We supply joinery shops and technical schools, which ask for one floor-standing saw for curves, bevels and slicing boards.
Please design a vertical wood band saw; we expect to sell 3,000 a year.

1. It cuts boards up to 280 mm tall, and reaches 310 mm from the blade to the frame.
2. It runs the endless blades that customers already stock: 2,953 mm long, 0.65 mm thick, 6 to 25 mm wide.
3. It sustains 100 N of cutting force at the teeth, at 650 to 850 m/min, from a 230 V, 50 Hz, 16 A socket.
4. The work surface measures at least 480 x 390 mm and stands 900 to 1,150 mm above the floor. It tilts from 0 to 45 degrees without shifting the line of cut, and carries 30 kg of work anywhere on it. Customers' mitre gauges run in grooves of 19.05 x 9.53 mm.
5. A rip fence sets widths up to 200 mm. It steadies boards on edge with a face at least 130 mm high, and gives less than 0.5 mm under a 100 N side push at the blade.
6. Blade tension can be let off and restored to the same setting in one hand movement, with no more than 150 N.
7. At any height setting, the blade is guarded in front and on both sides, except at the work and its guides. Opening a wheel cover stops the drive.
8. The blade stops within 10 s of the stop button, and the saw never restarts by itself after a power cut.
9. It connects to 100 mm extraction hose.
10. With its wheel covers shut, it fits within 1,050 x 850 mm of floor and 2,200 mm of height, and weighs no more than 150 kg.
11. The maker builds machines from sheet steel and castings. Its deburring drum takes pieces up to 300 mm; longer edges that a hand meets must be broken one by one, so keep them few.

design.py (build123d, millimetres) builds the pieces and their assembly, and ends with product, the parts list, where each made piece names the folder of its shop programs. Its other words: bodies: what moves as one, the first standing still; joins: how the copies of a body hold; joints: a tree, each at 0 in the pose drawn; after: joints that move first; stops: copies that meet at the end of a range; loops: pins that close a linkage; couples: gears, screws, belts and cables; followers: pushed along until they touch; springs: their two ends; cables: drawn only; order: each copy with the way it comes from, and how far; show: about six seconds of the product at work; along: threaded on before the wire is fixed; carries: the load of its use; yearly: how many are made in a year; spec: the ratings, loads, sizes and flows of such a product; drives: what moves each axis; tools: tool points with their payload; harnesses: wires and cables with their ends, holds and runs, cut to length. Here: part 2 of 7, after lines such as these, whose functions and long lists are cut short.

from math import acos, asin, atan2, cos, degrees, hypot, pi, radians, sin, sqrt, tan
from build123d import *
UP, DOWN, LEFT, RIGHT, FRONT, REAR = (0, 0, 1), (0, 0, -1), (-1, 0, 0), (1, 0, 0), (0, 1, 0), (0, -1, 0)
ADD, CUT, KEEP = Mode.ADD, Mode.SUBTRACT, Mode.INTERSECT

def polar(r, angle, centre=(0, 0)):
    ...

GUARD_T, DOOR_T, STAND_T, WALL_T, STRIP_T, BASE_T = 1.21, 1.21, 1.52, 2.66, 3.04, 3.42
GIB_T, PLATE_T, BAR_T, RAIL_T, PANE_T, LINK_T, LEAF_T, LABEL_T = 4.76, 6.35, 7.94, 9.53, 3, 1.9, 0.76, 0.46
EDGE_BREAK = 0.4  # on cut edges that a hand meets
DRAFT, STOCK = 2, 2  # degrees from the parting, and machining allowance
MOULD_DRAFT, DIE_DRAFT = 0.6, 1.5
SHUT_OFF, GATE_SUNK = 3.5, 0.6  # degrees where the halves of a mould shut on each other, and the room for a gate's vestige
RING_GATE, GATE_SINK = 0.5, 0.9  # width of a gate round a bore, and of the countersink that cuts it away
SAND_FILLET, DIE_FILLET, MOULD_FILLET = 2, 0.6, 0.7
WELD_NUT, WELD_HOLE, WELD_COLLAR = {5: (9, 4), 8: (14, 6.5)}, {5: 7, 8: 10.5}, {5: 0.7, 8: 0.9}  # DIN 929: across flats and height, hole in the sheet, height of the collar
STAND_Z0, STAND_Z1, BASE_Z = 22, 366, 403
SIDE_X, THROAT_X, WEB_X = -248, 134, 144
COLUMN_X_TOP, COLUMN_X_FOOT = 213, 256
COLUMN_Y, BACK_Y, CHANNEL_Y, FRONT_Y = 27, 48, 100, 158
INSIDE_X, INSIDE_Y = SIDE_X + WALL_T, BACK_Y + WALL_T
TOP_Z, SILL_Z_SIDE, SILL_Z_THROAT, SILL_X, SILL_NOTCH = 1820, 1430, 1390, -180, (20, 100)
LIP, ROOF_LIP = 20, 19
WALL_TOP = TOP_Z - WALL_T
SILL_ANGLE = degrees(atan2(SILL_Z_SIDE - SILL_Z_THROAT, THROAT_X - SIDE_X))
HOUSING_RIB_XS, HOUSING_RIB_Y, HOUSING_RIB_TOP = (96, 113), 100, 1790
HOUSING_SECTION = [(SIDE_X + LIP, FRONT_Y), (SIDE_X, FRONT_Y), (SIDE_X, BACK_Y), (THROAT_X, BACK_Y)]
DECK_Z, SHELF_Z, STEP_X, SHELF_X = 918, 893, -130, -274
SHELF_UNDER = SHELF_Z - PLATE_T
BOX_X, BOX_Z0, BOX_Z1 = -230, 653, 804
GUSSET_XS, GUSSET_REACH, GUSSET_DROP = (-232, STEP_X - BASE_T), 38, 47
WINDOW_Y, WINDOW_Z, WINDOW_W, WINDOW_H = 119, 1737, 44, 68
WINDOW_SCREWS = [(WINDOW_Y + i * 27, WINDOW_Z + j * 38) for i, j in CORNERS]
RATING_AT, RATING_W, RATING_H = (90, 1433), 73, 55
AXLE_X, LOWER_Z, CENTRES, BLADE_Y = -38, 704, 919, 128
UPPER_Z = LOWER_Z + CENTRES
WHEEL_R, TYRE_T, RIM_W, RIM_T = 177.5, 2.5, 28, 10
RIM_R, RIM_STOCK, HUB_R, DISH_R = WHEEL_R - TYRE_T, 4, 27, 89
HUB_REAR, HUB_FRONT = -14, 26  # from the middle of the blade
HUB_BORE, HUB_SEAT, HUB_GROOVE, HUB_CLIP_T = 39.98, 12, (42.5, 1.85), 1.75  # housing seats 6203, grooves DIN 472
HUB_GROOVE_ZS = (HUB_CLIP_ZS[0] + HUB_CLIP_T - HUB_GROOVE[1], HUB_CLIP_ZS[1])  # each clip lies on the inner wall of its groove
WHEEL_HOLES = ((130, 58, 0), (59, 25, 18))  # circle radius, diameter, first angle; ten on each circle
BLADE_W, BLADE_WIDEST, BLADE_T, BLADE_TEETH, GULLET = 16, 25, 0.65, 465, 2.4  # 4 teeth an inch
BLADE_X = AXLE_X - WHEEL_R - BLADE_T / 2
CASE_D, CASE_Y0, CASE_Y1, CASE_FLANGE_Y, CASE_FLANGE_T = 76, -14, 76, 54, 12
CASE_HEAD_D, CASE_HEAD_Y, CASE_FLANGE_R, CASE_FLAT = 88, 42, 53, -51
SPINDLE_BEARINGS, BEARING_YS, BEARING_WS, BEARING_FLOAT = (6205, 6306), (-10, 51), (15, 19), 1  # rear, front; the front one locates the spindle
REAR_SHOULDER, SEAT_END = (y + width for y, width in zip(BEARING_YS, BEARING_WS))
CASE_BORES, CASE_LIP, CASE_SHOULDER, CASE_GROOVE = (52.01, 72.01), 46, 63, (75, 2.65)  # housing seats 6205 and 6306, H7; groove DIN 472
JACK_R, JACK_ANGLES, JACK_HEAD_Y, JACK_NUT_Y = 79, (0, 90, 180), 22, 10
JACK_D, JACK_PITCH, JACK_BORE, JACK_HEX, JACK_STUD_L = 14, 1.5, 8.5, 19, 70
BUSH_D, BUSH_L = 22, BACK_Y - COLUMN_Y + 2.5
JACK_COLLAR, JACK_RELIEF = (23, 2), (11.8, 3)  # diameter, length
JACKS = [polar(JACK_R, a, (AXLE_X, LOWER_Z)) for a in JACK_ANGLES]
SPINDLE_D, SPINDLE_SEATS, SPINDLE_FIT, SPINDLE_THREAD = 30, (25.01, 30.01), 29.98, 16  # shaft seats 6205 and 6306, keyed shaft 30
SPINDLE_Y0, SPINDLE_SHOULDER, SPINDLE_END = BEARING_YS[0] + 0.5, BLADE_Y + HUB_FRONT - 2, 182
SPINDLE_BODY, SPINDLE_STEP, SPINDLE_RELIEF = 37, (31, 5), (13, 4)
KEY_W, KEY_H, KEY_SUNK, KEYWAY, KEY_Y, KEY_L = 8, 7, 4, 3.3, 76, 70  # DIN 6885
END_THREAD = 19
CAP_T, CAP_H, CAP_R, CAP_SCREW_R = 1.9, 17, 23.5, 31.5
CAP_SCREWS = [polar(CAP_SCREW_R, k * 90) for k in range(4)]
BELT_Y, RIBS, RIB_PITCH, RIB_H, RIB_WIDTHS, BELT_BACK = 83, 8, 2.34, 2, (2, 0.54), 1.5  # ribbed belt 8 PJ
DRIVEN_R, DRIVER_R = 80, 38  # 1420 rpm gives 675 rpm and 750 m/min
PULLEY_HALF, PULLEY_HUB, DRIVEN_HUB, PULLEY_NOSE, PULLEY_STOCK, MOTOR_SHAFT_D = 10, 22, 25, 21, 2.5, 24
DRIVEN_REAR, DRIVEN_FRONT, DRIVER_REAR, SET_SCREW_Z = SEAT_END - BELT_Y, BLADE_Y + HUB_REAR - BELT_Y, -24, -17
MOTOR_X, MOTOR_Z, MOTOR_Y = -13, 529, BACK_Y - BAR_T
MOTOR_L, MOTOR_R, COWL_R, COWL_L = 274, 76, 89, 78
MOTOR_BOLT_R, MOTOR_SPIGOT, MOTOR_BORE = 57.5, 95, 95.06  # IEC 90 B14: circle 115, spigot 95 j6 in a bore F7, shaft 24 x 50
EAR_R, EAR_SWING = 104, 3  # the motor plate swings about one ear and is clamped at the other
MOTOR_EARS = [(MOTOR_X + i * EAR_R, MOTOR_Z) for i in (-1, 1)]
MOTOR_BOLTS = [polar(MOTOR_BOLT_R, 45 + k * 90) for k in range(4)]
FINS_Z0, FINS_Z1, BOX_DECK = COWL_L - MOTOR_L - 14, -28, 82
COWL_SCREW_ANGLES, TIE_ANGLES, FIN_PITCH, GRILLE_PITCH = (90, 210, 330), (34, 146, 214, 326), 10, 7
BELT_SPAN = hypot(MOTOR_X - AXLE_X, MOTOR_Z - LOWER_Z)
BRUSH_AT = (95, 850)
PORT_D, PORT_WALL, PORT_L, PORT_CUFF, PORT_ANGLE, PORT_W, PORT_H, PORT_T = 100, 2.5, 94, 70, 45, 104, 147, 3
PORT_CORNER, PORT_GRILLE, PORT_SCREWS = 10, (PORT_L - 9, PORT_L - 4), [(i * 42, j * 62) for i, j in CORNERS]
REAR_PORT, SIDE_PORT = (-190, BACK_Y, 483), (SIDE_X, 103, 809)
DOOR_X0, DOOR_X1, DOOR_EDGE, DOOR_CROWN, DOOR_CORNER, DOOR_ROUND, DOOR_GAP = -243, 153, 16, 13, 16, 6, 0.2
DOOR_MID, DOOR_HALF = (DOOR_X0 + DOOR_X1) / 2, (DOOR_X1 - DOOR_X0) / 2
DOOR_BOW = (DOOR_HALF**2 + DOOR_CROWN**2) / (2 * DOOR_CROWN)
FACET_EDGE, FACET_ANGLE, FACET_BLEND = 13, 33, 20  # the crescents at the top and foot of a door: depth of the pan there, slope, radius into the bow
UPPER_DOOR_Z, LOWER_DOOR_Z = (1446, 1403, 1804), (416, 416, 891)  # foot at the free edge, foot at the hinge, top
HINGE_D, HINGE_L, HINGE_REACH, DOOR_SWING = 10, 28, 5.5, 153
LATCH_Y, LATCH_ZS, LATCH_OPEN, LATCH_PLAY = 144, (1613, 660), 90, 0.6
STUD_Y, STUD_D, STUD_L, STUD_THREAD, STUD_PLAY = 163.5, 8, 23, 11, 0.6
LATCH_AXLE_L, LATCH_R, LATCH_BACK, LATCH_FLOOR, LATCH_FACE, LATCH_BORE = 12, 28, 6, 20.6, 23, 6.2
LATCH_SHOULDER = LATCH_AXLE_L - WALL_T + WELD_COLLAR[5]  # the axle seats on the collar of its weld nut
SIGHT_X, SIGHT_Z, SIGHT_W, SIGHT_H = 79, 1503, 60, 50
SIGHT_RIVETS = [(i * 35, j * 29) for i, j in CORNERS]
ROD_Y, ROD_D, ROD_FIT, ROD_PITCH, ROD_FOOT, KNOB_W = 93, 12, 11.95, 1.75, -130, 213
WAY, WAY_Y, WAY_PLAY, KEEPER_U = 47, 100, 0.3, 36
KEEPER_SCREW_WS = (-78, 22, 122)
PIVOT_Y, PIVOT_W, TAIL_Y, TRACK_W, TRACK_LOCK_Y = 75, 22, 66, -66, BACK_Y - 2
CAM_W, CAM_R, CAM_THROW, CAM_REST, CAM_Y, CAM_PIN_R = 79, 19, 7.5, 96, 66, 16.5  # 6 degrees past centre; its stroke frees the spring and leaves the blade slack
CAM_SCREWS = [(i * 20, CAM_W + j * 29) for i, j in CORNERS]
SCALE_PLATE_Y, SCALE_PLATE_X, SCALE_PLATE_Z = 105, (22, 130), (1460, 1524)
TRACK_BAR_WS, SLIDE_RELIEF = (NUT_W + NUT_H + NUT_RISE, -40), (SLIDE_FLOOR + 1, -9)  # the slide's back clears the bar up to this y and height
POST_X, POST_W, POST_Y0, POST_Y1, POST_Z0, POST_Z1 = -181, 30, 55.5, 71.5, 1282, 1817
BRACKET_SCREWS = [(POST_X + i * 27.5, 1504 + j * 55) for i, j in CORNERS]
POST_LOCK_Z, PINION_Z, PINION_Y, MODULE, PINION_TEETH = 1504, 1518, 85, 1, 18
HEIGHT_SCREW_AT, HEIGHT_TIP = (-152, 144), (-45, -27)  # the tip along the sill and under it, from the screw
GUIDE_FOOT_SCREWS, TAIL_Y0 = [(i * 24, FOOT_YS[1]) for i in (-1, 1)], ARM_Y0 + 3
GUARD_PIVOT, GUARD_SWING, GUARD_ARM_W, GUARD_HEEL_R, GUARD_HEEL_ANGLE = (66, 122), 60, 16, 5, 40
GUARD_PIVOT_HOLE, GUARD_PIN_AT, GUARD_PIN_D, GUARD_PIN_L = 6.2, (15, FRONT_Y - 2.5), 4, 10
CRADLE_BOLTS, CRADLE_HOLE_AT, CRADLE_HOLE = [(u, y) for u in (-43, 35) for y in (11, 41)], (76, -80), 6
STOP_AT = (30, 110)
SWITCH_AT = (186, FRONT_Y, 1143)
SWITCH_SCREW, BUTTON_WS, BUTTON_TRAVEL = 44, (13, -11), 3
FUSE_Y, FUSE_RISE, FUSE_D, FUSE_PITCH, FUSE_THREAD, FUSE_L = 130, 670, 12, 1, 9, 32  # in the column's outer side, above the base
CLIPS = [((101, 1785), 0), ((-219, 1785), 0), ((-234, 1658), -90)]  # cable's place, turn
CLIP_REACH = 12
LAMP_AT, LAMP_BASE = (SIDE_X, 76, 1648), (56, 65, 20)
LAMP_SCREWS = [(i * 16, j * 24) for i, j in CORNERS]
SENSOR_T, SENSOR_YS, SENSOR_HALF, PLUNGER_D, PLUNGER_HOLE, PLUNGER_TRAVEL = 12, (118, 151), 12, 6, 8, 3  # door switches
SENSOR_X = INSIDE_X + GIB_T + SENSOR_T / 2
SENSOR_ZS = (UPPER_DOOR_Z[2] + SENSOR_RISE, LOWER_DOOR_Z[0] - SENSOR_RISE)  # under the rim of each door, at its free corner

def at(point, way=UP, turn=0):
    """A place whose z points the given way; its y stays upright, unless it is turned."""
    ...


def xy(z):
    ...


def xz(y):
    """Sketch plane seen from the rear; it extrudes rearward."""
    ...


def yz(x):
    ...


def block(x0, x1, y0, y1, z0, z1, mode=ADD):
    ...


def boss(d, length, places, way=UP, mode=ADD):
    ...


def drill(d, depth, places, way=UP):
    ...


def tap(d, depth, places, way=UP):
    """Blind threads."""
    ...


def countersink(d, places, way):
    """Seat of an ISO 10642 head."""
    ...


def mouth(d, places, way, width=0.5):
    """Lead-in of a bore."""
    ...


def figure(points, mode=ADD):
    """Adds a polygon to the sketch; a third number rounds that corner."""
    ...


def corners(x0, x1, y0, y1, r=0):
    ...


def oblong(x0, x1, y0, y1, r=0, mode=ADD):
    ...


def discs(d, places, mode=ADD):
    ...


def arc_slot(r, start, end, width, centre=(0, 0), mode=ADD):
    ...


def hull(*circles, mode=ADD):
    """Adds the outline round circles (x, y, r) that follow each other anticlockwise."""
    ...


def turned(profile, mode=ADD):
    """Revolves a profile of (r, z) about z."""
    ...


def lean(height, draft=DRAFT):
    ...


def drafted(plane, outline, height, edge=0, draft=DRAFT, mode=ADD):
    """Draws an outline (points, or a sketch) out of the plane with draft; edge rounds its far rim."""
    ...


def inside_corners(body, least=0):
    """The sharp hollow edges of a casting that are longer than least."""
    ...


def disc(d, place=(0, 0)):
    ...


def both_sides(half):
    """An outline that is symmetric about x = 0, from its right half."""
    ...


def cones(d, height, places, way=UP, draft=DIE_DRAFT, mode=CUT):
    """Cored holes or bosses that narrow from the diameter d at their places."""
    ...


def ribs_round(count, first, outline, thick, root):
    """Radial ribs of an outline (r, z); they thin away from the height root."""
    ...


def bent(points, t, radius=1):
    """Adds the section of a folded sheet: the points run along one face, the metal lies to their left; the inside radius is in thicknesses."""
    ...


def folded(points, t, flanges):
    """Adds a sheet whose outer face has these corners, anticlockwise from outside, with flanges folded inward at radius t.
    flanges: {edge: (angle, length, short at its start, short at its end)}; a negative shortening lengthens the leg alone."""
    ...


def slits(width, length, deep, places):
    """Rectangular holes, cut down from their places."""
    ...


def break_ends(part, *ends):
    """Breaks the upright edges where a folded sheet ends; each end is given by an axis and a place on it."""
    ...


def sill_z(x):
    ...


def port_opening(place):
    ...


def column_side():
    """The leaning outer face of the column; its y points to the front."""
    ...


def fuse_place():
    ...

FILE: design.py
def column_front_sheet():
    side, (x, y, z) = column_side(), SWITCH_AT
    with BuildPart(mode=Mode.PRIVATE) as part:
        with BuildSketch(Plane(side.origin, side.z_dir, -side.x_dir).offset(-10)):
            bent([(0, COLUMN_Y), (0, FRONT_Y), (THROAT_X - COLUMN_X_FOOT, FRONT_Y)], WALL_T)
        extrude(amount=TOP_Z - BASE_Z + 20)
        block(WEB_X, COLUMN_X_FOOT + 1, 0, FRONT_Y + 1, BASE_Z, WALL_TOP, KEEP)
        block(x - 21, x + 21, y - WALL_T, y, z - 36, z + 36, CUT)
        drill(4, WALL_T, [(x, y, z + i * SWITCH_SCREW) for i in (-1, 1)], REAR)
        drill(FUSE_D, WALL_T, [fuse_place().position], -side.z_dir)
    return part.part


def make_column_front():
    """The rear corner and the lip of the blade's slit have their edges broken."""
    with BuildPart() as part:
        add(column_front_sheet())
        chamfer(part.faces().sort_by(Axis.Y)[0].edges().sort_by(SortBy.LENGTH)[-2:].sort_by(Axis.X)[-1], EDGE_BREAK)
        chamfer(part.edges().filter_by(Axis.Z).group_by(Axis.X)[0], EDGE_BREAK)
    return part.part


def make_column_web():
    """Floor and side of the channel in which the blade runs up."""
    with BuildPart() as part:
        with BuildSketch(xy(BASE_Z)):
            bent([(THROAT_X, CHANNEL_Y - WALL_T), (WEB_X + WALL_T, CHANNEL_Y - WALL_T), (WEB_X + WALL_T, FRONT_Y - WALL_T)], WALL_T)
        extrude(amount=WALL_TOP - BASE_Z)
    return part.part


def channel_cover_sheet():
    with BuildPart(mode=Mode.PRIVATE) as part:
        block(THROAT_X, THROAT_X + WALL_T, CHANNEL_Y, FRONT_Y, DECK_Z - LIP, SILL_Z_THROAT + LIP)
    return part.part


def make_channel_cover():
    """The lip of the blade's slit has its edges broken."""
    with BuildPart() as part:
        add(channel_cover_sheet())
        chamfer(part.edges().filter_by(Axis.Z).group_by(Axis.Y)[-1], EDGE_BREAK)
    return part.part


def upper_housing_sheet():
    with BuildPart(mode=Mode.PRIVATE) as part:
        with BuildSketch(xy(SILL_Z_THROAT)):
            bent(HOUSING_SECTION, WALL_T)
        extrude(amount=WALL_TOP - SILL_Z_THROAT)
        with BuildSketch(xz(FRONT_Y)):
            figure([(SIDE_X, SILL_Z_THROAT), (THROAT_X, SILL_Z_THROAT), (SIDE_X + 2 * WALL_T, SILL_Z_SIDE), (SIDE_X, SILL_Z_SIDE)])
        extrude(amount=FRONT_Y - BACK_Y, mode=CUT)
        with BuildSketch(xz(INSIDE_Y)):
            discs(11, [(AXLE_X, UPPER_Z + TRACK_W)])
            discs(32.5, [(AXLE_X, UPPER_Z + CAM_W)])
            discs(9, [(AXLE_X + u, UPPER_Z + w) for u, w in CAM_SCREWS] + BRACKET_SCREWS)
            discs(18, [(POST_X, POST_LOCK_Z)])
            discs(4, [polar(CLIP_REACH, 90 + turn, place) for place, turn in CLIPS])
        extrude(amount=WALL_T, mode=CUT)
        with BuildSketch(yz(SIDE_X)):
            oblong(WINDOW_Y - WINDOW_W / 2, WINDOW_Y + WINDOW_W / 2, WINDOW_Z - WINDOW_H / 2, WINDOW_Z + WINDOW_H / 2, 2)
            discs(3, WINDOW_SCREWS)
            discs(4, [(LAMP_AT[1] + a, LAMP_AT[2] + b) for a, b in LAMP_SCREWS])
            discs(13.5, [(PINION_Y, PINION_Z)])
            discs(WELD_HOLE[5], [(LATCH_Y, LATCH_ZS[0])])
        extrude(amount=WALL_T, mode=CUT)
        drill(PLUNGER_HOLE, WALL_T, [(SENSOR_X, FRONT_Y, SENSOR_ZS[0])], REAR)
    return part.part


def make_upper_housing():
    """The lip behind the door and the lower edge over the table are broken."""
    with BuildPart() as part:
        add(upper_housing_sheet())
        chamfer(part.edges().filter_by(Axis.Z).filter_by_position(Axis.X, SIDE_X + LIP - 1, SIDE_X + LIP + 1), EDGE_BREAK)
        with BuildSketch(xz(BACK_Y)):
            figure([(SIDE_X, SILL_Z_SIDE), (SIDE_X + EDGE_BREAK, SILL_Z_SIDE), (SIDE_X, SILL_Z_SIDE + EDGE_BREAK)])
        extrude(amount=BACK_Y - FRONT_Y, mode=CUT)
        low, high = Vector(THROAT_X, BACK_Y, SILL_Z_THROAT), Vector(SIDE_X + 2 * WALL_T, BACK_Y, SILL_Z_SIDE)
        with BuildSketch(Plane(low, FRONT, low - high).offset(1)):
            figure([(0, 0), (EDGE_BREAK, 0), (0, EDGE_BREAK)])
        extrude(amount=-(low - high).length - 2 * WALL_T, mode=CUT)
    return part.part


def roof_sheet():
    lip_y = FRONT_Y - 2 * WALL_T
    with BuildPart(mode=Mode.PRIVATE) as part:
        with BuildSketch(xy(WALL_TOP)):
            figure([(SIDE_X, BACK_Y, 2 * WALL_T), (THROAT_X, BACK_Y), (THROAT_X, COLUMN_Y, 2 * WALL_T), (COLUMN_X_TOP, COLUMN_Y),
                    (COLUMN_X_TOP, FRONT_Y, 2 * WALL_T), (SIDE_X, FRONT_Y, 2 * WALL_T)])
            oblong(SIDE_X + LIP - 1.5, WEB_X + 1.5, lip_y - 1.5, FRONT_Y, mode=CUT)
            oblong(POST_X - 19, POST_X + 24, POST_Y0 - 2, POST_Y1 + 9, 2, CUT)
            discs(16, [(AXLE_X, ROD_Y)], CUT)
        extrude(amount=WALL_T)
        with BuildSketch(yz(SIDE_X + LIP)):
            bent([(FRONT_Y, TOP_Z - ROOF_LIP), (FRONT_Y, TOP_Z), (lip_y - 5, TOP_Z)], WALL_T)
        extrude(amount=WEB_X - SIDE_X - LIP)
    return part.part


def make_roof():
    """Its rim is broken along the side, the rear and the column, and so is its lip behind the door."""
    with BuildPart() as part:
        add(roof_sheet())
        rim = part.faces().sort_by(Axis.Z)[-1].outer_wire().edges()
        chamfer(rim.filter_by(lambda edge: edge.center().Y < CHANNEL_Y or not SIDE_X + LIP - 2 < edge.center().X < WEB_X + 2), EDGE_BREAK)
        chamfer(part.edges().filter_by(Axis.X).group_by(Axis.Z)[0], EDGE_BREAK)
    return part.part


def on_sill(x):
    """A place under the sill, with its slope."""
    return Pos(x, 0, sill_z(x)) * Rot(0, SILL_ANGLE, 0)


def upper_sill_sheet():
    """The lower flange of the arm: notched for the guide post, and cut plumb where it is welded to the column."""
    length = (THROAT_X - SILL_X) / cos(radians(SILL_ANGLE))
    end = lambda height: length - lean(height, SILL_ANGLE)
    with BuildPart(mode=Mode.PRIVATE) as part:
        with BuildSketch(Plane.YZ):
            bent([(INSIDE_Y, 0), (FRONT_Y, 0), (FRONT_Y, LIP)], WALL_T)
        extrude(amount=end(WALL_T))
        with BuildSketch(xz(FRONT_Y)):
            figure([(length, 0), (length, LIP), (end(LIP), LIP)])
        extrude(amount=2 * WALL_T, mode=CUT)
        block(0, SILL_NOTCH[0], INSIDE_Y, SILL_NOTCH[1], 0, WALL_T, CUT)
        drill(4, WALL_T, [height_screw_hole()])
    return part.part


def make_upper_sill():
    """The lip behind the door has its edges broken."""
    with BuildPart() as part:
        add(upper_sill_sheet())
        chamfer(part.edges().filter_by(Axis.X).group_by(Axis.Z)[-1], EDGE_BREAK)
    return part.part


def make_housing_rib():
    """An angle that stiffens the back wall; it ends below the lead of the door switch."""
    foot = sill_z(HOUSING_RIB_XS[0]) + WALL_T / cos(radians(SILL_ANGLE))
    with BuildPart() as part:
        with BuildSketch(xy(foot)):
            bent([(HOUSING_RIB_XS[1], HOUSING_RIB_Y), (HOUSING_RIB_XS[0], HOUSING_RIB_Y), (HOUSING_RIB_XS[0], INSIDE_Y)], WALL_T)
        extrude(amount=HOUSING_RIB_TOP - foot)
    return part.part


def height_screw_hole():
    return (HEIGHT_SCREW_AT[0] - SILL_X) / cos(radians(SILL_ANGLE)), HEIGHT_SCREW_AT[1], 0


def make_throat_gusset():
    """A folded wedge in the corner under the upper housing."""
    y0, y1, short = 93, 135, 3.5
    tip, heel = (THROAT_X - GUSSET_REACH, sill_z(THROAT_X - GUSSET_REACH)), (THROAT_X, SILL_Z_THROAT - GUSSET_DROP)
    slope = degrees(atan2(heel[1] - tip[1], GUSSET_REACH))
    (x0, z0), (x1, z1) = polar(short, slope, tip), polar(-short, slope, heel)
    with BuildPart() as part:
        folded([(x0, y0, z0), (x0, y1, z0), (x1, y1, z1), (x1, y0, z1)], STAND_T, {1: (90, 30, 0, 0), 3: (90, 30, 0, 0)})
        with BuildSketch(xz(y1)):
            figure([tip, heel, (THROAT_X, SILL_Z_THROAT)])
        extrude(amount=y1 - y0, mode=KEEP)
    return part.part


def make_throat_plate():
    with BuildPart() as part:
        block(THROAT_X - GUARD_T, THROAT_X, 93, 135, 1282, SILL_Z_THROAT - GUSSET_DROP - 1)
    return part.part


def lower_housing_sheet():
    with BuildPart(mode=Mode.PRIVATE) as part:
        with BuildSketch(xy(BASE_Z)):
            bent(HOUSING_SECTION, WALL_T)
        extrude(amount=DECK_Z - BASE_Z)
        block(SIDE_X, STEP_X, BACK_Y, FRONT_Y, SHELF_UNDER, DECK_Z, CUT)
        with BuildSketch(xz(INSIDE_Y)):
            discs(CASE_HEAD_D + 5, [(AXLE_X, LOWER_Z)])
            discs(16, JACKS)
            discs(104, [(MOTOR_X, MOTOR_Z)])
            discs(8.5, MOTOR_EARS[:1])
            arc_slot(2 * EAR_R, -EAR_SWING, EAR_SWING, 9, MOTOR_EARS[0])  # belt take-up
            discs(9, [BRUSH_AT])
        extrude(amount=WALL_T, mode=CUT)
        port_opening(at(REAR_PORT, REAR))
        port_opening(at(SIDE_PORT, LEFT))
        drill(WELD_HOLE[5], WALL_T, [(SIDE_X, LATCH_Y, LATCH_ZS[1])], RIGHT)
        drill(PLUNGER_HOLE, WALL_T, [(SENSOR_X, FRONT_Y, SENSOR_ZS[1])], REAR)
    return part.part


def make_lower_housing():
    """The lip behind the door and the rear edge under the table are broken."""
    with BuildPart() as part:
        add(lower_housing_sheet())
        break_ends(part, (Axis.X, SIDE_X + LIP))
        chamfer(part.edges().filter_by(Axis.X).group_by(Axis.Z)[-1].sort_by(Axis.Y)[0], EDGE_BREAK)
    return part.part


def make_deck():
    """Top of the lower housing, with the step down to the shelf."""
    with BuildPart() as part:
        folded([(STEP_X, INSIDE_Y, DECK_Z), (THROAT_X, INSIDE_Y, DECK_Z), (THROAT_X, FRONT_Y, DECK_Z), (STEP_X, FRONT_Y, DECK_Z)], WALL_T,
               {2: (90, DECK_Z - SHELF_UNDER, 0, -2.4), 3: (90, DECK_Z - SHELF_UNDER, -2.4, 0)})
        drill(WELD_HOLE[8], WALL_T, [(*STOP_AT, DECK_Z)], DOWN)
    return part.part


def lower_sill_sheet():
    with BuildPart(mode=Mode.PRIVATE) as part:
        block(SIDE_X + LIP, WEB_X, FRONT_Y - WALL_T, FRONT_Y, BASE_Z, BASE_Z + LIP)
    return part.part


def make_lower_sill():
    """Its upper edges are broken."""
    with BuildPart() as part:
        add(lower_sill_sheet())
        chamfer(part.edges().filter_by(Axis.X).group_by(Axis.Z)[-1], EDGE_BREAK)
    return part.part


def make_shelf():
    pin_x = BLADE_X + GUARD_PIN_AT[0]
    with BuildPart() as part:
        with BuildSketch(xy(SHELF_UNDER)):
            figure([(SHELF_X, 0, 3), (STEP_X, 0, 3), (STEP_X, FRONT_Y), (SHELF_X, FRONT_Y, 3)])
            oblong(BLADE_X - 5, BLADE_X + 5, BLADE_Y - 18, FRONT_Y + 5, 3, CUT)
            discs(9, [(BLADE_X + u, y) for u, y in CRADLE_BOLTS], CUT)
            discs(6, [(BLADE_X + u, y) for u, y in (*GUIDE_FOOT_SCREWS, GUARD_PIVOT)], CUT)
            oblong(pin_x - 5, pin_x + 7, GUARD_PIN_AT[1] - GUARD_PIN_D / 2, FRONT_Y + 5, 2, CUT)
        extrude(amount=PLATE_T)
    return part.part


def make_shelf_gusset():
    with BuildPart() as part:
        with BuildSketch(Plane.YZ):
            figure([(COLUMN_Y + 4, BOX_Z1), (BACK_Y, BOX_Z1), (BACK_Y, SHELF_UNDER), (3, SHELF_UNDER)])
        extrude(amount=BASE_T)
    return part.part


def make_shelf_knee():
    with BuildPart() as part:
        with BuildSketch(xz(FRONT_Y)):
            figure([(SIDE_X + 0.7, 845), (SIDE_X + 0.7, SHELF_UNDER), (SHELF_X + 1, SHELF_UNDER), (SIDE_X - 2, 845)])
        extrude(amount=WALL_T)
    return part.part


def make_cross_box():
    deep = BACK_Y - COLUMN_Y
    with BuildPart() as part:
        folded([(BOX_X, COLUMN_Y, BOX_Z0), (THROAT_X, COLUMN_Y, BOX_Z0), (THROAT_X, COLUMN_Y, BOX_Z1), (BOX_X, COLUMN_Y, BOX_Z1)], WALL_T,
               {0: (90, deep, -2.4, 0), 2: (90, deep, 0, -2.4), 3: (90, deep, -2.4, -2.4)})
        drill(CASE_D + 5, WALL_T, [(AXLE_X, COLUMN_Y, LOWER_Z)], FRONT)
        drill(BUSH_D + 0.4, WALL_T, [(x, COLUMN_Y, z) for x, z in JACKS], FRONT)
    return part.part


def make_jack_bush():
    """Welded to the back wall and, where it comes through, to the cross box, so that both sheets take its push and pull."""
    r = BUSH_D / 2
    with BuildPart() as part:  # tapped after welding
        turned([(JACK_D / 2, 0), (r, 0), (r, BUSH_L - 0.5), (r - 0.5, BUSH_L), (JACK_D / 2, BUSH_L)])
    return part.part


def make_slide_rail():
    with BuildPart() as part:
        block(-RAIL_T / 2, RAIL_T / 2, INSIDE_Y, WAY_Y, -205, WALL_TOP - UPPER_Z)
        drill(5, 14, [(0, WAY_Y, w) for w in KEEPER_SCREW_WS], REAR)
    return part.part


def make_tracking_bar():
    """Welded to the back wall and both slide rails."""
    with BuildPart() as part:
        block(-WAY, WAY, INSIDE_Y, INSIDE_Y + BAR_T, *TRACK_BAR_WS)
        drill(10, BAR_T, [(0, INSIDE_Y, TRACK_W)], FRONT)
    return part.part


def make_scale_bridge():
    """Carries the tension scale just behind the wheel."""
    (x0, x1), (z0, z1), face = SCALE_PLATE_X, SCALE_PLATE_Z, SCALE_PLATE_Y + STAND_T
    with BuildPart() as part:
        with BuildSketch(xy(z0)):
            bent([(x1, INSIDE_Y), (x1, face), (x0, face), (x0, INSIDE_Y)], STAND_T)
        extrude(amount=z1 - z0)
    return part.part


def make_window():
    with BuildPart() as part:
        with BuildSketch():
            RectangleRounded(WINDOW_W + 20, WINDOW_H + 18, 3)
            discs(3.4, [(y - WINDOW_Y, z - WINDOW_Z) for y, z in WINDOW_SCREWS], CUT)
        extrude(amount=PANE_T)
    return part.part


def make_rating_plate():
    with BuildPart() as part:
        with BuildSketch():
            RectangleRounded(RATING_W, RATING_H, 2)
        extrude(amount=LABEL_T)
    return part.part


def make_post_wiper():
    with BuildPart() as part:
        with BuildSketch():
            oblong(-33, 67, BACK_Y + 2, 88, 3)
            oblong(-17, 23, POST_Y0 - 1, POST_Y1 + 8, 2, CUT)
        extrude(amount=3)
    return part.part


def port_bore(s):
    """Inside radius of a dust port, at a distance along its tube."""
    return PORT_D / 2 - PORT_WALL + lean(1, MOULD_DRAFT) * (PORT_L - PORT_CUFF - s)


def make_dust_port():
    """Flange on z = 0; the tube leans toward +y. Its outside takes 100 mm hose."""
    slant, root, (inner, outer) = Pos(0, 0, PORT_T) * Rot(-PORT_ANGLE, 0, 0), -PORT_D, PORT_GRILLE
    with BuildPart(mode=Mode.PRIVATE) as tube:
        turned([(0, root), (port_bore(root) + PORT_WALL, root), (port_bore(PORT_L) + PORT_WALL, PORT_L, 0.8), (0, PORT_L)])
    with BuildPart(mode=Mode.PRIVATE) as bore:
        turned([(0, root), (port_bore(root), root), (port_bore(PORT_L), PORT_L), (0, PORT_L)])
    with BuildPart(mode=Mode.PRIVATE) as guard:  # keeps fingers out
        for r in (38, 18):
            turned([(r - 2.4, inner), (r - 0.1, inner), (r, outer), (r - 2.5, outer)])
        ribs_round(5, 90, corners(8.5, port_bore(PORT_L) + 1, inner, outer), 2.5, outer)
    with BuildPart() as part:
        add(slant * tube.part)
        split(bisect_by=xy(PORT_T))
        drafted(Plane.XY, corners(-PORT_W / 2, PORT_W / 2, -PORT_H / 2, PORT_H / 2, PORT_CORNER), PORT_T, draft=1.2)
        fillet(part.faces().filter_by(Plane.XY).sort_by(Axis.Z)[-1].inner_wires()[0].edges(), 0.9)
        lead = Vector(0, *polar(6, 90 - PORT_ANGLE))
        cones(5.3, 12, [Vector(*p, PORT_T / 2) + lead for p in PORT_SCREWS], -lead, 1)  # cored along the tube
        add(slant * bore.part, mode=CUT)
        add(slant * guard.part)
        fillet(inside_corners(part.part).filter_by(lambda edge: edge.center().Z > 2 * PORT_T and edge.length > 4), MOULD_FILLET)
    return part.part


# Doors: pressed pans, bowed in plan and sloped at top and foot; the rim lies on y = 0


def door_skin(foot_free, foot_hinge, top, inset=0):
    """The body under the door's outer face, or under a face that lies further in."""
    r, foot_way = DOOR_CORNER - inset, Vector(foot_hinge - foot_free, 0, DOOR_X0 - DOOR_X1).normalized()
    on_face = lambda edge: edge.length > DOOR_HALF and edge.geom_type == GeomType.ELLIPSE
    with BuildPart(mode=Mode.PRIVATE) as skin:
        with BuildSketch(xz(DOOR_GAP)):
            figure([(DOOR_X0 + inset, foot_free + inset, r), (DOOR_X1 - inset, foot_hinge + inset, r), (DOOR_X1 - inset, top - inset, r), (DOOR_X0 + inset, top - inset, r)])
        extrude(amount=-60)
        with Locations((DOOR_MID, DOOR_EDGE + DOOR_CROWN - DOOR_BOW, (foot_hinge + top) / 2)):
            Cylinder(DOOR_BOW - inset, 600, mode=KEEP)
        for z, way in ((top, Vector(UP)), (foot_hinge, foot_way)):
            facet = Plane((DOOR_X1, FACET_EDGE, z), z_dir=Vector(FRONT) + way * tan(radians(FACET_ANGLE)))
            split(bisect_by=facet.offset(-inset), keep=Keep.BOTTOM)
        fillet(skin.edges().filter_by(on_face), FACET_BLEND - inset)
        fronts, walls = ([edge for face in skin.faces() if test(face.normal_at().Y) for edge in face.edges()] for test in (lambda y: y > 0.5, lambda y: abs(y) < 0.01))
        fillet([edge for edge in fronts if edge in walls], DOOR_ROUND - inset)
    return skin.part


def door_pan(heights, latch_z):
    add(door_skin(*heights))
    add(door_skin(*heights, DOOR_T), mode=CUT)
    drill(5.5, DOOR_T, [(DOOR_X0, STUD_Y - FRONT_Y, latch_z)], RIGHT)


def sight_place():
    """The middle of the upper door's window, on the inner face; z points into the housing."""
    angle = asin((SIGHT_X - DOOR_MID) / (DOOR_BOW - DOOR_T))
    return at((SIGHT_X, DOOR_EDGE + DOOR_CROWN - DOOR_BOW + (DOOR_BOW - DOOR_T) * cos(angle), SIGHT_Z), (-sin(angle), -cos(angle), 0))


def rim_broken(sheet):
    """A door with the inner and the outer edge of its rim broken."""
    with BuildPart() as part:
        add(sheet)
        chamfer(part.faces().sort_by(Axis.Y)[0].edges(), EDGE_BREAK)
    return part.part


def upper_door_sheet():
    with BuildPart(mode=Mode.PRIVATE) as part:
        door_pan(UPPER_DOOR_Z, LATCH_ZS[0])
        with BuildSketch(Plane(sight_place())):
            RectangleRounded(SIGHT_W, SIGHT_H, 4)
            discs(3.1, SIGHT_RIVETS)
        extrude(amount=4, both=True, mode=CUT)
    return part.part


def make_upper_door():
    return rim_broken(upper_door_sheet())


def lower_door_sheet():
    with BuildPart(mode=Mode.PRIVATE) as part:
        door_pan(LOWER_DOOR_Z, LATCH_ZS[1])
    return part.part


def make_lower_door():
    return rim_broken(lower_door_sheet())


def make_door_window():
    with BuildPart() as part:
        with BuildSketch():
            RectangleRounded(SIGHT_W + 22, SIGHT_H + 18, 3)
            discs(3.1, SIGHT_RIVETS, CUT)
        extrude(amount=PANE_T)
    return part.part


def make_hinge_pin():
    """The half that is welded to the column, which lies toward -y."""
    with BuildPart() as part:
        turned([(0, -HINGE_L), (HINGE_D / 2, -HINGE_L, 2), (HINGE_D / 2, 0), (2.95, 0), (2.95, 17), (2, 18), (0, 18)])
        block(-2, 2, -HINGE_REACH, 0, 3 - HINGE_L, 0)
    return part.part


def make_hinge_sleeve():
    """The half that is welded to the door, which lies toward -x."""
    with BuildPart() as part:
        turned([(3.05, 0), (HINGE_D / 2, 0), (HINGE_D / 2, HINGE_L, 2), (0, HINGE_L), (0, 22), (3.05, 20)])
        block(-HINGE_REACH, -3.5, -2, 2, 0, HINGE_L - 3)
    return part.part


def make_latch_stud():
    with BuildPart() as part:
        turned([(0, 0), (STUD_D / 2, 0), (STUD_D / 2, STUD_L - 0.8), (STUD_D / 2 - 0.8, STUD_L), (0, STUD_L)])
        tap(5, STUD_THREAD, [(0, 0, 0)])
    return part.part

def latch_gate():
    """The gap in the knob's skirt by which the stud comes in."""
    half = STUD_D / 2 + 0.1 + STUD_PLAY
    with BuildSketch(xz(-22), mode=Mode.PRIVATE) as gap:
        with Locations((-STUD_PLAY, 0)):
            figure(both_sides([(half + lean(LATCH_FLOOR - LATCH_BACK, SHUT_OFF), LATCH_BACK), (half, LATCH_FLOOR)]))
    return Solid.extrude(gap.sketch.face(), (0, -LATCH_R / 2, 0))


def latch_moulding():
    """z = 0 is the outside of the wall, and the door lies toward -x. A quarter turn runs its skirt in front of the door's stud, from one stop rib to the other."""
    half, thin, dish, lobe_top = STUD_D / 2 + 0.1, lean(LATCH_FLOOR - LATCH_BACK, MOULD_DRAFT), 3, LATCH_FACE - 3
    skirt = STUD_Y - LATCH_Y + STUD_D / 2 + STUD_PLAY
    rib = [(-skirt - 1.5, half), (-18.5, half), (-18.5, half + 6), (-20, half + 6), (-20, half + 1.5), (-skirt - 1.5, half + 1.5)]  # with its buttress
    with BuildPart(mode=Mode.PRIVATE) as part:
        turned([(skirt + thin, LATCH_BACK), (LATCH_R, LATCH_BACK), (LATCH_R - 0.3, lobe_top, 0.7), (skirt + 2.2, lobe_top, 0.5), (skirt + 2, LATCH_FACE, 1.8), (17, LATCH_FACE, 2), (12, LATCH_FACE - dish, 4),
                (5.3, LATCH_FACE - dish), (5.2, LATCH_SHOULDER), (LATCH_BORE / 2 + 0.15, LATCH_SHOULDER), (LATCH_BORE / 2, LATCH_PLAY), (5.4, LATCH_PLAY), (5.5, LATCH_SHOULDER - 3, 1), (7.2, LATCH_SHOULDER - 1.5),
                (7.3, LATCH_FLOOR - dish, 0.8), (12.6, LATCH_FLOOR - dish, 4), (17.6, LATCH_FLOOR, 1), (skirt, LATCH_FLOOR, 0.8)])
        for outline in (rib, [corner[::-1] for corner in rib]):
            drafted(xy(LATCH_FLOOR), outline, -7, draft=MOULD_DRAFT)
        fillet(inside_corners(part.part), 0.5)
        cones(22, LATCH_FACE - LATCH_BACK, [(*polar(LATCH_R + 9.4, k * 30), LATCH_FACE) for k in range(12)], DOWN, 1)
        for k in (-2, -1, 0, 1, 2, 3, 4, 6, 7):  # the lobes are cored from behind
            drafted(xy(LATCH_BACK), disc(7, polar(skirt - 1.9, 15 + k * 30)), lobe_top - LATCH_BACK - 2.2, 1, MOULD_DRAFT, CUT)
        add(latch_gate(), mode=CUT)
    return part.part


def make_latch_knob():
    with BuildPart() as part:
        add(latch_moulding())
        mouth(LATCH_BORE, [(0, 0, LATCH_PLAY)], UP, GATE_SINK)
    return part.part


def make_latch_axle():
    """Shoulder screw 6 x 12, M5"""
    top = LATCH_AXLE_L + 4.5
    with BuildPart() as part:
        turned([*shank(5, 9.5), (2.5, 0), (2.99, 0), (2.99, LATCH_AXLE_L), (5, LATCH_AXLE_L), (5, top - 0.5), (4.5, top), (0, top)])
        hexagon(3, top - 2.5, top, CUT)
    return part.part


# Wheels, blade and drive; round pieces have their axis along z, which points to the front


def cast_holes(r, d, first, count, half):
    """A ring of holes in a web; they widen from the parting on z = 0."""
    for way in (UP, DOWN):
        with Locations(*[at((*polar(r, first + k * 360 / count), 0), way) for k in range(count)]):
            Cone(d / 2, d / 2 + lean(half), half, align=(Align.CENTER, Align.CENTER, Align.MIN), mode=CUT)


def wheel_casting(bore):
    """Dished inside the ring of large holes, and parted in the web, with stock on the rim, the ends of the hub and the bore."""
    rim, inner, half, core = RIM_R + RIM_STOCK, RIM_R - RIM_T, RIM_W / 2 + STOCK, bore / 2 - 3
    rear, front = HUB_REAR - STOCK, HUB_FRONT + STOCK
    with BuildPart(mode=Mode.PRIVATE) as part:
        turned([(core, 0), (core + lean(rear), rear), (HUB_R + 0.3, rear), (HUB_R + 0.7, -7, 4), (DISH_R - 2, -5.5, 5), (DISH_R + 4, -1.5, 5), (inner - 0.6, -1.5, 4), (inner, -half), (rim - lean(half), -half), (rim, 0),
                (rim - lean(half), half), (inner, half), (inner - 0.4, 6.5, 4), (DISH_R + 1, 6.5, 2), (DISH_R - 2, 2.5, 3), (HUB_R + 0.9, 2.5, 4), (HUB_R, front), (core + lean(front), front)])
        for r, d, first in WHEEL_HOLES:
            cast_holes(r, d, first, 10, 9)
    return part.part


def wheel_outline():
    """What the lathe leaves of a wheel, as (r, z)."""
    half, step = RIM_W / 2, 2 * HUB_R
    return [(0, HUB_REAR), (step, HUB_REAR), (RIM_R - 0.5, -half), (RIM_R, 0.5 - half), (RIM_R, half - 0.5), (RIM_R - 0.5, half), (step, half), (step, HUB_FRONT), (0, HUB_FRONT)]


def hub_bore(d, z0, z1):
    """A bore with its two lead-ins, as (r, z)."""
    return [(d / 2 + 0.5, z0), (d / 2, z0 + 0.5), (d / 2, z1 - 0.5), (d / 2 + 0.5, z1)]


def bored(profile):
    turned([(0, profile[0][1]), *profile, (0, profile[-1][1])], CUT)


def keyway(d, z0, z1):
    block(0, d / 2 + KEYWAY, -KEY_W / 2, KEY_W / 2, z0, z1, CUT)


def make_upper_wheel():
    """Each bearing is pressed in flush by a flat tool on both its rings; the outer rings then lie on the circlips, as far apart as the spacer is long."""
    with BuildPart() as part:
        add(wheel_casting(HUB_BORE))
        turned(wheel_outline(), KEEP)
        bored(hub_bore(HUB_BORE, HUB_REAR, HUB_FRONT))
        drill(*HUB_GROOVE, [(0, 0, z) for z in HUB_GROOVE_ZS])
    return part.part


def make_lower_wheel():
    with BuildPart() as part:  # keyed hub 30
        add(wheel_casting(SPINDLE_D))
        turned(wheel_outline(), KEEP)
        bored(hub_bore(SPINDLE_D, HUB_REAR, HUB_FRONT))
        keyway(SPINDLE_D, HUB_REAR, HUB_FRONT)
    return part.part


def make_tyre():
    seat, half = RIM_R, RIM_W / 2 - 1
    with BuildPart() as part:
        with BuildSketch(Plane.XZ):
            with BuildLine():
                Polyline((WHEEL_R - 0.7, -half), (seat, -half), (seat, half), (WHEEL_R - 0.7, half))
                ThreePointArc((WHEEL_R - 0.7, half), (WHEEL_R, 0), (WHEEL_R - 0.7, -half))
            make_face()
        revolve(axis=Axis.Z)
    return part.part


def make_blade():
    """Drawn about the lower wheel, with y upward; the teeth point down on the cutting run, at +x."""
    turn, front = pi * WHEEL_R, BLADE_W / 2
    pitch = 2 * (CENTRES + turn) / BLADE_TEETH
    gullet = Solid.extrude(Face(Wire.make_polygon([(-1, 0, front + 0.01), (-1, 0.35, front - GULLET), (-1, -2, front - GULLET), (-1, 0.3 - pitch, front + 0.01)])), (2.5, 0, 0))
    gullets = []
    for k in range(BLADE_TEETH):
        half, s = divmod(k * pitch, CENTRES + turn)
        place = Pos(WHEEL_R, s) if s < CENTRES else Pos(0, CENTRES) * Rot(0, 0, degrees((s - CENTRES) / WHEEL_R)) * Pos(WHEEL_R, 0)
        gullets.append((Pos(0, CENTRES) * Rot(0, 0, 180) * place if half else place) * gullet)
    with BuildPart() as part:
        with BuildSketch(xy(-front)):
            with Locations((0, CENTRES / 2)):
                SlotCenterToCenter(CENTRES, 2 * (WHEEL_R + BLADE_T), rotation=90)
                SlotCenterToCenter(CENTRES, 2 * WHEEL_R, rotation=90, mode=CUT)
        extrude(amount=BLADE_W)
        add(gullets, mode=CUT)
    return part.part


def case_casting():
    """Parted in the middle of the flange, and drawn without its core."""
    parting, rear, front, under = CASE_FLANGE_Y + CASE_FLANGE_T / 2, CASE_Y0 - STOCK, CASE_Y1 + STOCK, CASE_FLANGE_Y - STOCK
    r, head, face = CASE_D / 2 + STOCK, CASE_HEAD_D / 2, CASE_FLANGE_Y + CASE_FLANGE_T
    with BuildSketch() as flange:
        hull(*[(*polar(JACK_R, a), 13) for a in JACK_ANGLES], (0, 0, CASE_FLANGE_R))
    with BuildPart(mode=Mode.PRIVATE) as part:
        drafted(xy(parting), flange.sketch, CASE_FLANGE_T / 2, 1.5)
        drafted(xy(parting), flange.sketch, under - parting)
        turned([(0, rear), (r, rear), (r + 1.1, CASE_HEAD_Y - STOCK, 2), (head + STOCK, CASE_HEAD_Y - STOCK, 2), (head + STOCK + 0.4, under, 3), (CASE_FLANGE_R - 1, under),
                (CASE_FLANGE_R - 1, face), (head, face, 3), (head - 0.4, front), (0, front)])
    return part.part


def case_core():
    """The sand core, as (r, z); it leaves a chamber between the two seats."""
    (rear, front), lip, chamber, shoulder = (d / 2 - 2.5 for d in CASE_BORES), CASE_LIP / 2 - STOCK, CASE_BORES[0] / 2 + 2.5, CASE_SHOULDER / 2
    return [(lip, CASE_Y0 - STOCK), (lip, BEARING_YS[0] + 1), (rear, BEARING_YS[0] + 4), (rear, REAR_SHOULDER + 1), (chamber, REAR_SHOULDER + 6), (chamber, CASE_HEAD_Y),
            (shoulder, BEARING_YS[1] - 3), (shoulder, BEARING_YS[1] + STOCK), (front, BEARING_YS[1] + 5), (front, CASE_Y1 + STOCK)]


def case_seats():
    """The front and the rear seat, each from its mouth to its floor, as (r, z)."""
    (rear, front), floor = (d / 2 for d in CASE_BORES), BEARING_YS[0] - BEARING_FLOAT
    return ([(front + 0.6, CASE_Y1), (front, CASE_Y1 - 1), (front, BEARING_YS[1], 0.5), (CASE_SHOULDER / 2, BEARING_YS[1])],
            [(rear, REAR_SHOULDER + 6), (rear, floor, 0.5), (CASE_LIP / 2 - 1, floor)])


def make_bearing_case():
    """The spindle slides in from the front with both bearings on it. The front one lies between a shoulder and a circlip; the rear one floats."""
    reach, r, head = JACK_R + 20, CASE_D / 2, CASE_HEAD_D / 2
    with BuildPart() as part:
        add(case_casting())
        turned([(0, CASE_Y0), (r - 0.5, CASE_Y0), (r, CASE_Y0 + 0.5), (r, CASE_HEAD_Y, 1.2), (head, CASE_HEAD_Y), (head, CASE_FLANGE_Y, 1.2), (reach, CASE_FLANGE_Y), (reach, CASE_Y1), (0, CASE_Y1)], KEEP)
        for profile in (case_core(), *case_seats()):
            bored(profile)
        drill(CASE_LIP, BEARING_YS[0] - CASE_Y0, [(0, 0, CASE_Y0)])
        drill(*CASE_GROOVE, [(0, 0, SEAT_END)])
        block(-reach, reach, -reach, CASE_FLAT, CASE_Y0, CASE_Y1, CUT)
        drill(8, CASE_FLANGE_T, [(*polar(JACK_R, a), CASE_FLANGE_Y) for a in JACK_ANGLES])
        tap(4, 10, [(*p, CASE_Y0) for p in CAP_SCREWS])
    return part.part


def cap_face(inset, rim):
    """The outer face of the drawn cap, or one further in, as (r, z) out to the given rim."""
    return [(0, CAP_H - inset), (CAP_R - inset, CAP_H - inset, 7 - inset), (CAP_R - inset, CAP_T - inset, 4 + inset), (rim, CAP_T - inset)]


def make_bearing_cap():
    with BuildPart() as part:
        turned(cap_face(0, CASE_D / 2) + cap_face(CAP_T, CASE_D / 2)[::-1])
        drill(4.5, CAP_T, [(*p, 0) for p in CAP_SCREWS])
    return part.part


def make_spindle():
    """A lock nut draws wheel, pulley and front bearing against the shoulder."""
    (rear, front), fit, thread, body = (d / 2 for d in SPINDLE_SEATS), SPINDLE_FIT / 2, SPINDLE_THREAD / 2, SPINDLE_BODY / 2
    step, y0, y1, neck, relief = SPINDLE_STEP[0] / 2, REAR_SHOULDER + SPINDLE_STEP[1], BEARING_YS[1], SPINDLE_RELIEF[0] / 2, SPINDLE_SHOULDER + SPINDLE_RELIEF[1]
    with BuildPart() as part:
        turned([(0, SPINDLE_Y0), (rear - 0.7, SPINDLE_Y0), (rear, SPINDLE_Y0 + 1.5), (rear, REAR_SHOULDER, 0.5), (step, REAR_SHOULDER), (step, y0), (body, y0 + body - step),
                (body, y1), (front, y1, 0.5), (front, SEAT_END), (fit, SEAT_END + 1),
                (fit, SPINDLE_SHOULDER - 1.5), (fit - 0.7, SPINDLE_SHOULDER), (neck, SPINDLE_SHOULDER), (neck, relief), (thread, relief),
                (thread, SPINDLE_END - 1.5), (neck, SPINDLE_END), (0, SPINDLE_END)])
        extrude(spindle_keyseat(), KEY_SUNK, mode=CUT)
        tap(8, END_THREAD, [(0, 0, SPINDLE_Y0)])
    return part.part


def spindle_keyseat():
    with BuildSketch(yz(SPINDLE_D / 2 - KEY_SUNK), mode=Mode.PRIVATE) as seat:
        with Locations((0, KEY_Y + KEY_L / 2)):
            SlotOverall(KEY_L, KEY_W, rotation=90)
    return seat.sketch


def make_key(width, height, length):
    """DIN 6885 A, lying along z with its underside on x = 0."""
    with BuildPart() as part:
        with BuildSketch(Plane.YZ):
            with Locations((0, length / 2)):
                SlotOverall(length, width, rotation=90)
        extrude(amount=height)
    return part.part


def make_ring(bore, outside, length):
    with BuildPart() as part:
        turned([(bore / 2, 0), (outside / 2, 0), (outside / 2, length), (bore / 2, length)])
    return part.part


def make_end_washer():
    return make_ring(8.5, 30, STRIP_T)


def make_jack_sleeve():
    """A hollow screw that pushes the flange of the bearing case; a stud through it draws the flange back."""
    head, tip, r, bore = JACK_HEAD_Y - JACK_NUT_Y, JACK_HEAD_Y - CASE_FLANGE_Y, JACK_D / 2, JACK_BORE / 2
    collar, neck, relief = JACK_COLLAR[0] / 2, JACK_RELIEF[0] / 2, -JACK_RELIEF[1]
    with BuildPart() as part:
        turned([(bore, tip), (neck, tip), (r, tip + r - neck), (r, relief), (neck, relief), (neck, 0), (collar, 0), (collar, head - 1.2), (JACK_HEX / 2 - 0.1, head), (bore, head)])
        with BuildSketch(xy(JACK_COLLAR[1])):
            Circle(collar + 1)
            RegularPolygon(JACK_HEX / 2, 6, major_radius=False, mode=CUT)
        extrude(amount=head, mode=CUT)
    return part.part


def ribs(r):
    """The flanks of the PJ ribs at a pulley of radius r, as (r, z) along the axis."""
    points, (top, root) = [], (width / 2 for width in RIB_WIDTHS)
    for k in range(RIBS):
        z = (k - (RIBS - 1) / 2) * RIB_PITCH
        points += [(r, z - top), (r - RIB_H, z - root), (r - RIB_H, z + root), (r, z + top)]
    return points


def pulley_casting():
    """Parted in the middle of the web."""
    rim, inner, half, core, hub = DRIVEN_R + PULLEY_STOCK, DRIVEN_R - 8, PULLEY_HALF + STOCK, SPINDLE_D / 2 - 3, DRIVEN_HUB + 1.5
    rear, front = DRIVEN_REAR - STOCK, DRIVEN_FRONT + STOCK
    with BuildPart(mode=Mode.PRIVATE) as part:
        turned([(core, 0), (core + lean(rear), rear), (hub, rear), (hub + 0.5, -3.5, 3), (inner - 0.4, -3.5, 3), (inner, -half), (rim, -half), (rim + lean(half), 0),
                (rim, half), (inner, half), (inner - 0.4, 3.5, 3), (hub + 1, 3.5, 3), (hub, front), (core + lean(front), front)])
        cast_holes(48, 26, 30, 6, 4)
    return part.part


def make_driven_pulley():
    """The nose of its hub reaches into the bearing case, to the inner ring."""
    half, nose = PULLEY_HALF, PULLEY_NOSE
    with BuildPart() as part:  # keyed hub 30
        add(pulley_casting())
        turned([(0, DRIVEN_REAR), (nose, DRIVEN_REAR), (nose, -half, 0.5), (DRIVEN_R - 0.5, -half), (DRIVEN_R, 0.5 - half), *ribs(DRIVEN_R), (DRIVEN_R, half - 0.5), (DRIVEN_R - 0.5, half),
                (DRIVEN_HUB, half, 1.2), (DRIVEN_HUB, DRIVEN_FRONT - 0.5), (DRIVEN_HUB - 0.5, DRIVEN_FRONT), (0, DRIVEN_FRONT)], KEEP)
        bored(hub_bore(SPINDLE_D, DRIVEN_REAR, DRIVEN_FRONT))
        keyway(SPINDLE_D, DRIVEN_REAR, DRIVEN_FRONT)
    return part.part


def make_motor_pulley():
    half = PULLEY_HALF
    with BuildPart() as part:  # keyed hub 24
        turned([(0, DRIVER_REAR), (PULLEY_HUB - 0.5, DRIVER_REAR), (PULLEY_HUB, DRIVER_REAR + 0.5), (PULLEY_HUB, -half, 1.2), (DRIVER_R - 0.5, -half), (DRIVER_R, 0.5 - half), *ribs(DRIVER_R),
                (DRIVER_R, half - 0.5), (DRIVER_R - 0.5, half), (0, half)])
        bored(hub_bore(MOTOR_SHAFT_D, DRIVER_REAR, half))
        keyway(MOTOR_SHAFT_D, DRIVER_REAR, half)
        drill(6, 10, [(PULLEY_HUB, 0, SET_SCREW_Z)], LEFT)
    return part.part


def make_belt():
    """Drawn about the driven pulley, with the motor's on +x."""
    touch, half = degrees(acos((DRIVEN_R - DRIVER_R) / BELT_SPAN)), RIBS * RIB_PITCH / 2
    with BuildPart() as part:
        for r, x, start, wrap in ((DRIVEN_R, 0, touch, 360 - 2 * touch), (DRIVER_R, BELT_SPAN, -touch, 2 * touch)):
            with BuildSketch(Plane((x, 0, 0), (*polar(1, start), 0), (*polar(1, start - 90), 0))) as section:
                figure([(r + BELT_BACK, -half), (r + BELT_BACK, half), (r, half), *ribs(r)[::-1], (r, -half)])
            revolve(section.sketch, Axis((x, 0, 0), UP), wrap)
            extrude(section.sketch, BELT_SPAN * sin(radians(touch)))
    return part.part


def make_motor_plate(bore=MOTOR_BORE):
    ears = [(i * EAR_R, 0) for i in (-1, 1)]
    with BuildPart() as part:
        with BuildSketch():
            hull((0, 0, 58), (*ears[0], 19), (0, 0, 58), (*ears[1], 19))
            Circle(70)
            discs(bore, [(0, 0)], CUT)
            discs(9, MOTOR_BOLTS, CUT)
            discs(8, ears, CUT)
        extrude(amount=BAR_T)
        countersink(8, [(x, y, BAR_T) for x, y in MOTOR_BOLTS], DOWN)
    return part.part


def make_motor_case():
    """IEC 90 B14 motor; the flange's seat is z = 0. The fins lie level at the sides, and stand upright above and below."""
    with BuildSketch(xy(FINS_Z0)) as fins:
        for turn, count, reach in ((0, 8, COWL_R - 1), (90, 12, BOX_DECK), (180, 8, COWL_R - 1), (270, 12, BOX_DECK)):
            for k in range(count):
                across = (k - (count - 1) / 2) * FIN_PITCH
                root, tip = (sqrt(r**2 - across**2) for r in (MOTOR_R - 2, reach))
                with Locations(Rot(0, 0, turn)):
                    figure([(root, across - 1.4), (tip, across - 0.7), (tip, across + 0.7), (root, across + 1.4)])
    with BuildPart() as part:
        turned([(0, 3), (MOTOR_SPIGOT / 2, 3), (MOTOR_SPIGOT / 2, 0), (70, 0), (70, -6), (MOTOR_R + 4, -8, 2), (MOTOR_R + 4.5, FINS_Z1), (MOTOR_R, FINS_Z1), (MOTOR_R, FINS_Z0), (0, FINS_Z0)])
        extrude(fins.sketch, FINS_Z1 - FINS_Z0)
        block(-36, 36, 55, BOX_DECK, FINS_Z0 + 16, FINS_Z1)
        for a in TIE_ANGLES:  # lugs of the end shield, and the ribs that its bolts go into
            boss(14, 16, [(*polar(MOTOR_R + 2, a), FINS_Z1)])
            boss(9, FINS_Z1 - FINS_Z0 - 16, [(*polar(MOTOR_R + 2, a), FINS_Z1)], DOWN)
        for i in (-1, 1):  # pads for feet
            block(*sorted((i * 30, i * 46)), -70, -55, FINS_Z0 + 30, FINS_Z1 - 10)
        for a in COWL_SCREW_ANGLES:
            boss(10, COWL_R - 1 - 60, [(*polar(60, a), FINS_Z0 + 7)], (*polar(1, a), 0))
        with BuildSketch(xy(FINS_Z0)):
            Circle(COWL_R + 5)
            Circle(COWL_R - 1, mode=CUT)
        extrude(amount=15, mode=CUT)
        drill(25.2, 3 - FINS_Z0, [(0, 0, 3)], DOWN)
        drill(8, 15, [(x, y, 0) for x, y in MOTOR_BOLTS], DOWN)
    return part.part


def make_motor_cowl():
    end, rim = -MOTOR_L, COWL_L - MOTOR_L
    with BuildPart() as part:
        turned([(COWL_R, rim), (COWL_R, end + 3, 24), (64, end + 3), (62, end), (0, end), (0, end + 1), (61.5, end + 1), (63.5, end + 4), (COWL_R - 1, end + 4, 23), (COWL_R - 1, rim)])
        slits(4.6, 4.6, 1, [(i * GRILLE_PITCH, j * GRILLE_PITCH, end + 1) for i in range(-7, 8) for j in range(-7, 8) if 1 < hypot(i, j) < 7.9])
        drill(5, 1, [(0, 0, end)])
        add([at((*polar(COWL_R - 0.1, a), FINS_Z0 + 7), (*polar(1, a), 0)) * make_pan_screw(4, 0.8) for a in COWL_SCREW_ANGLES])
    return part.part
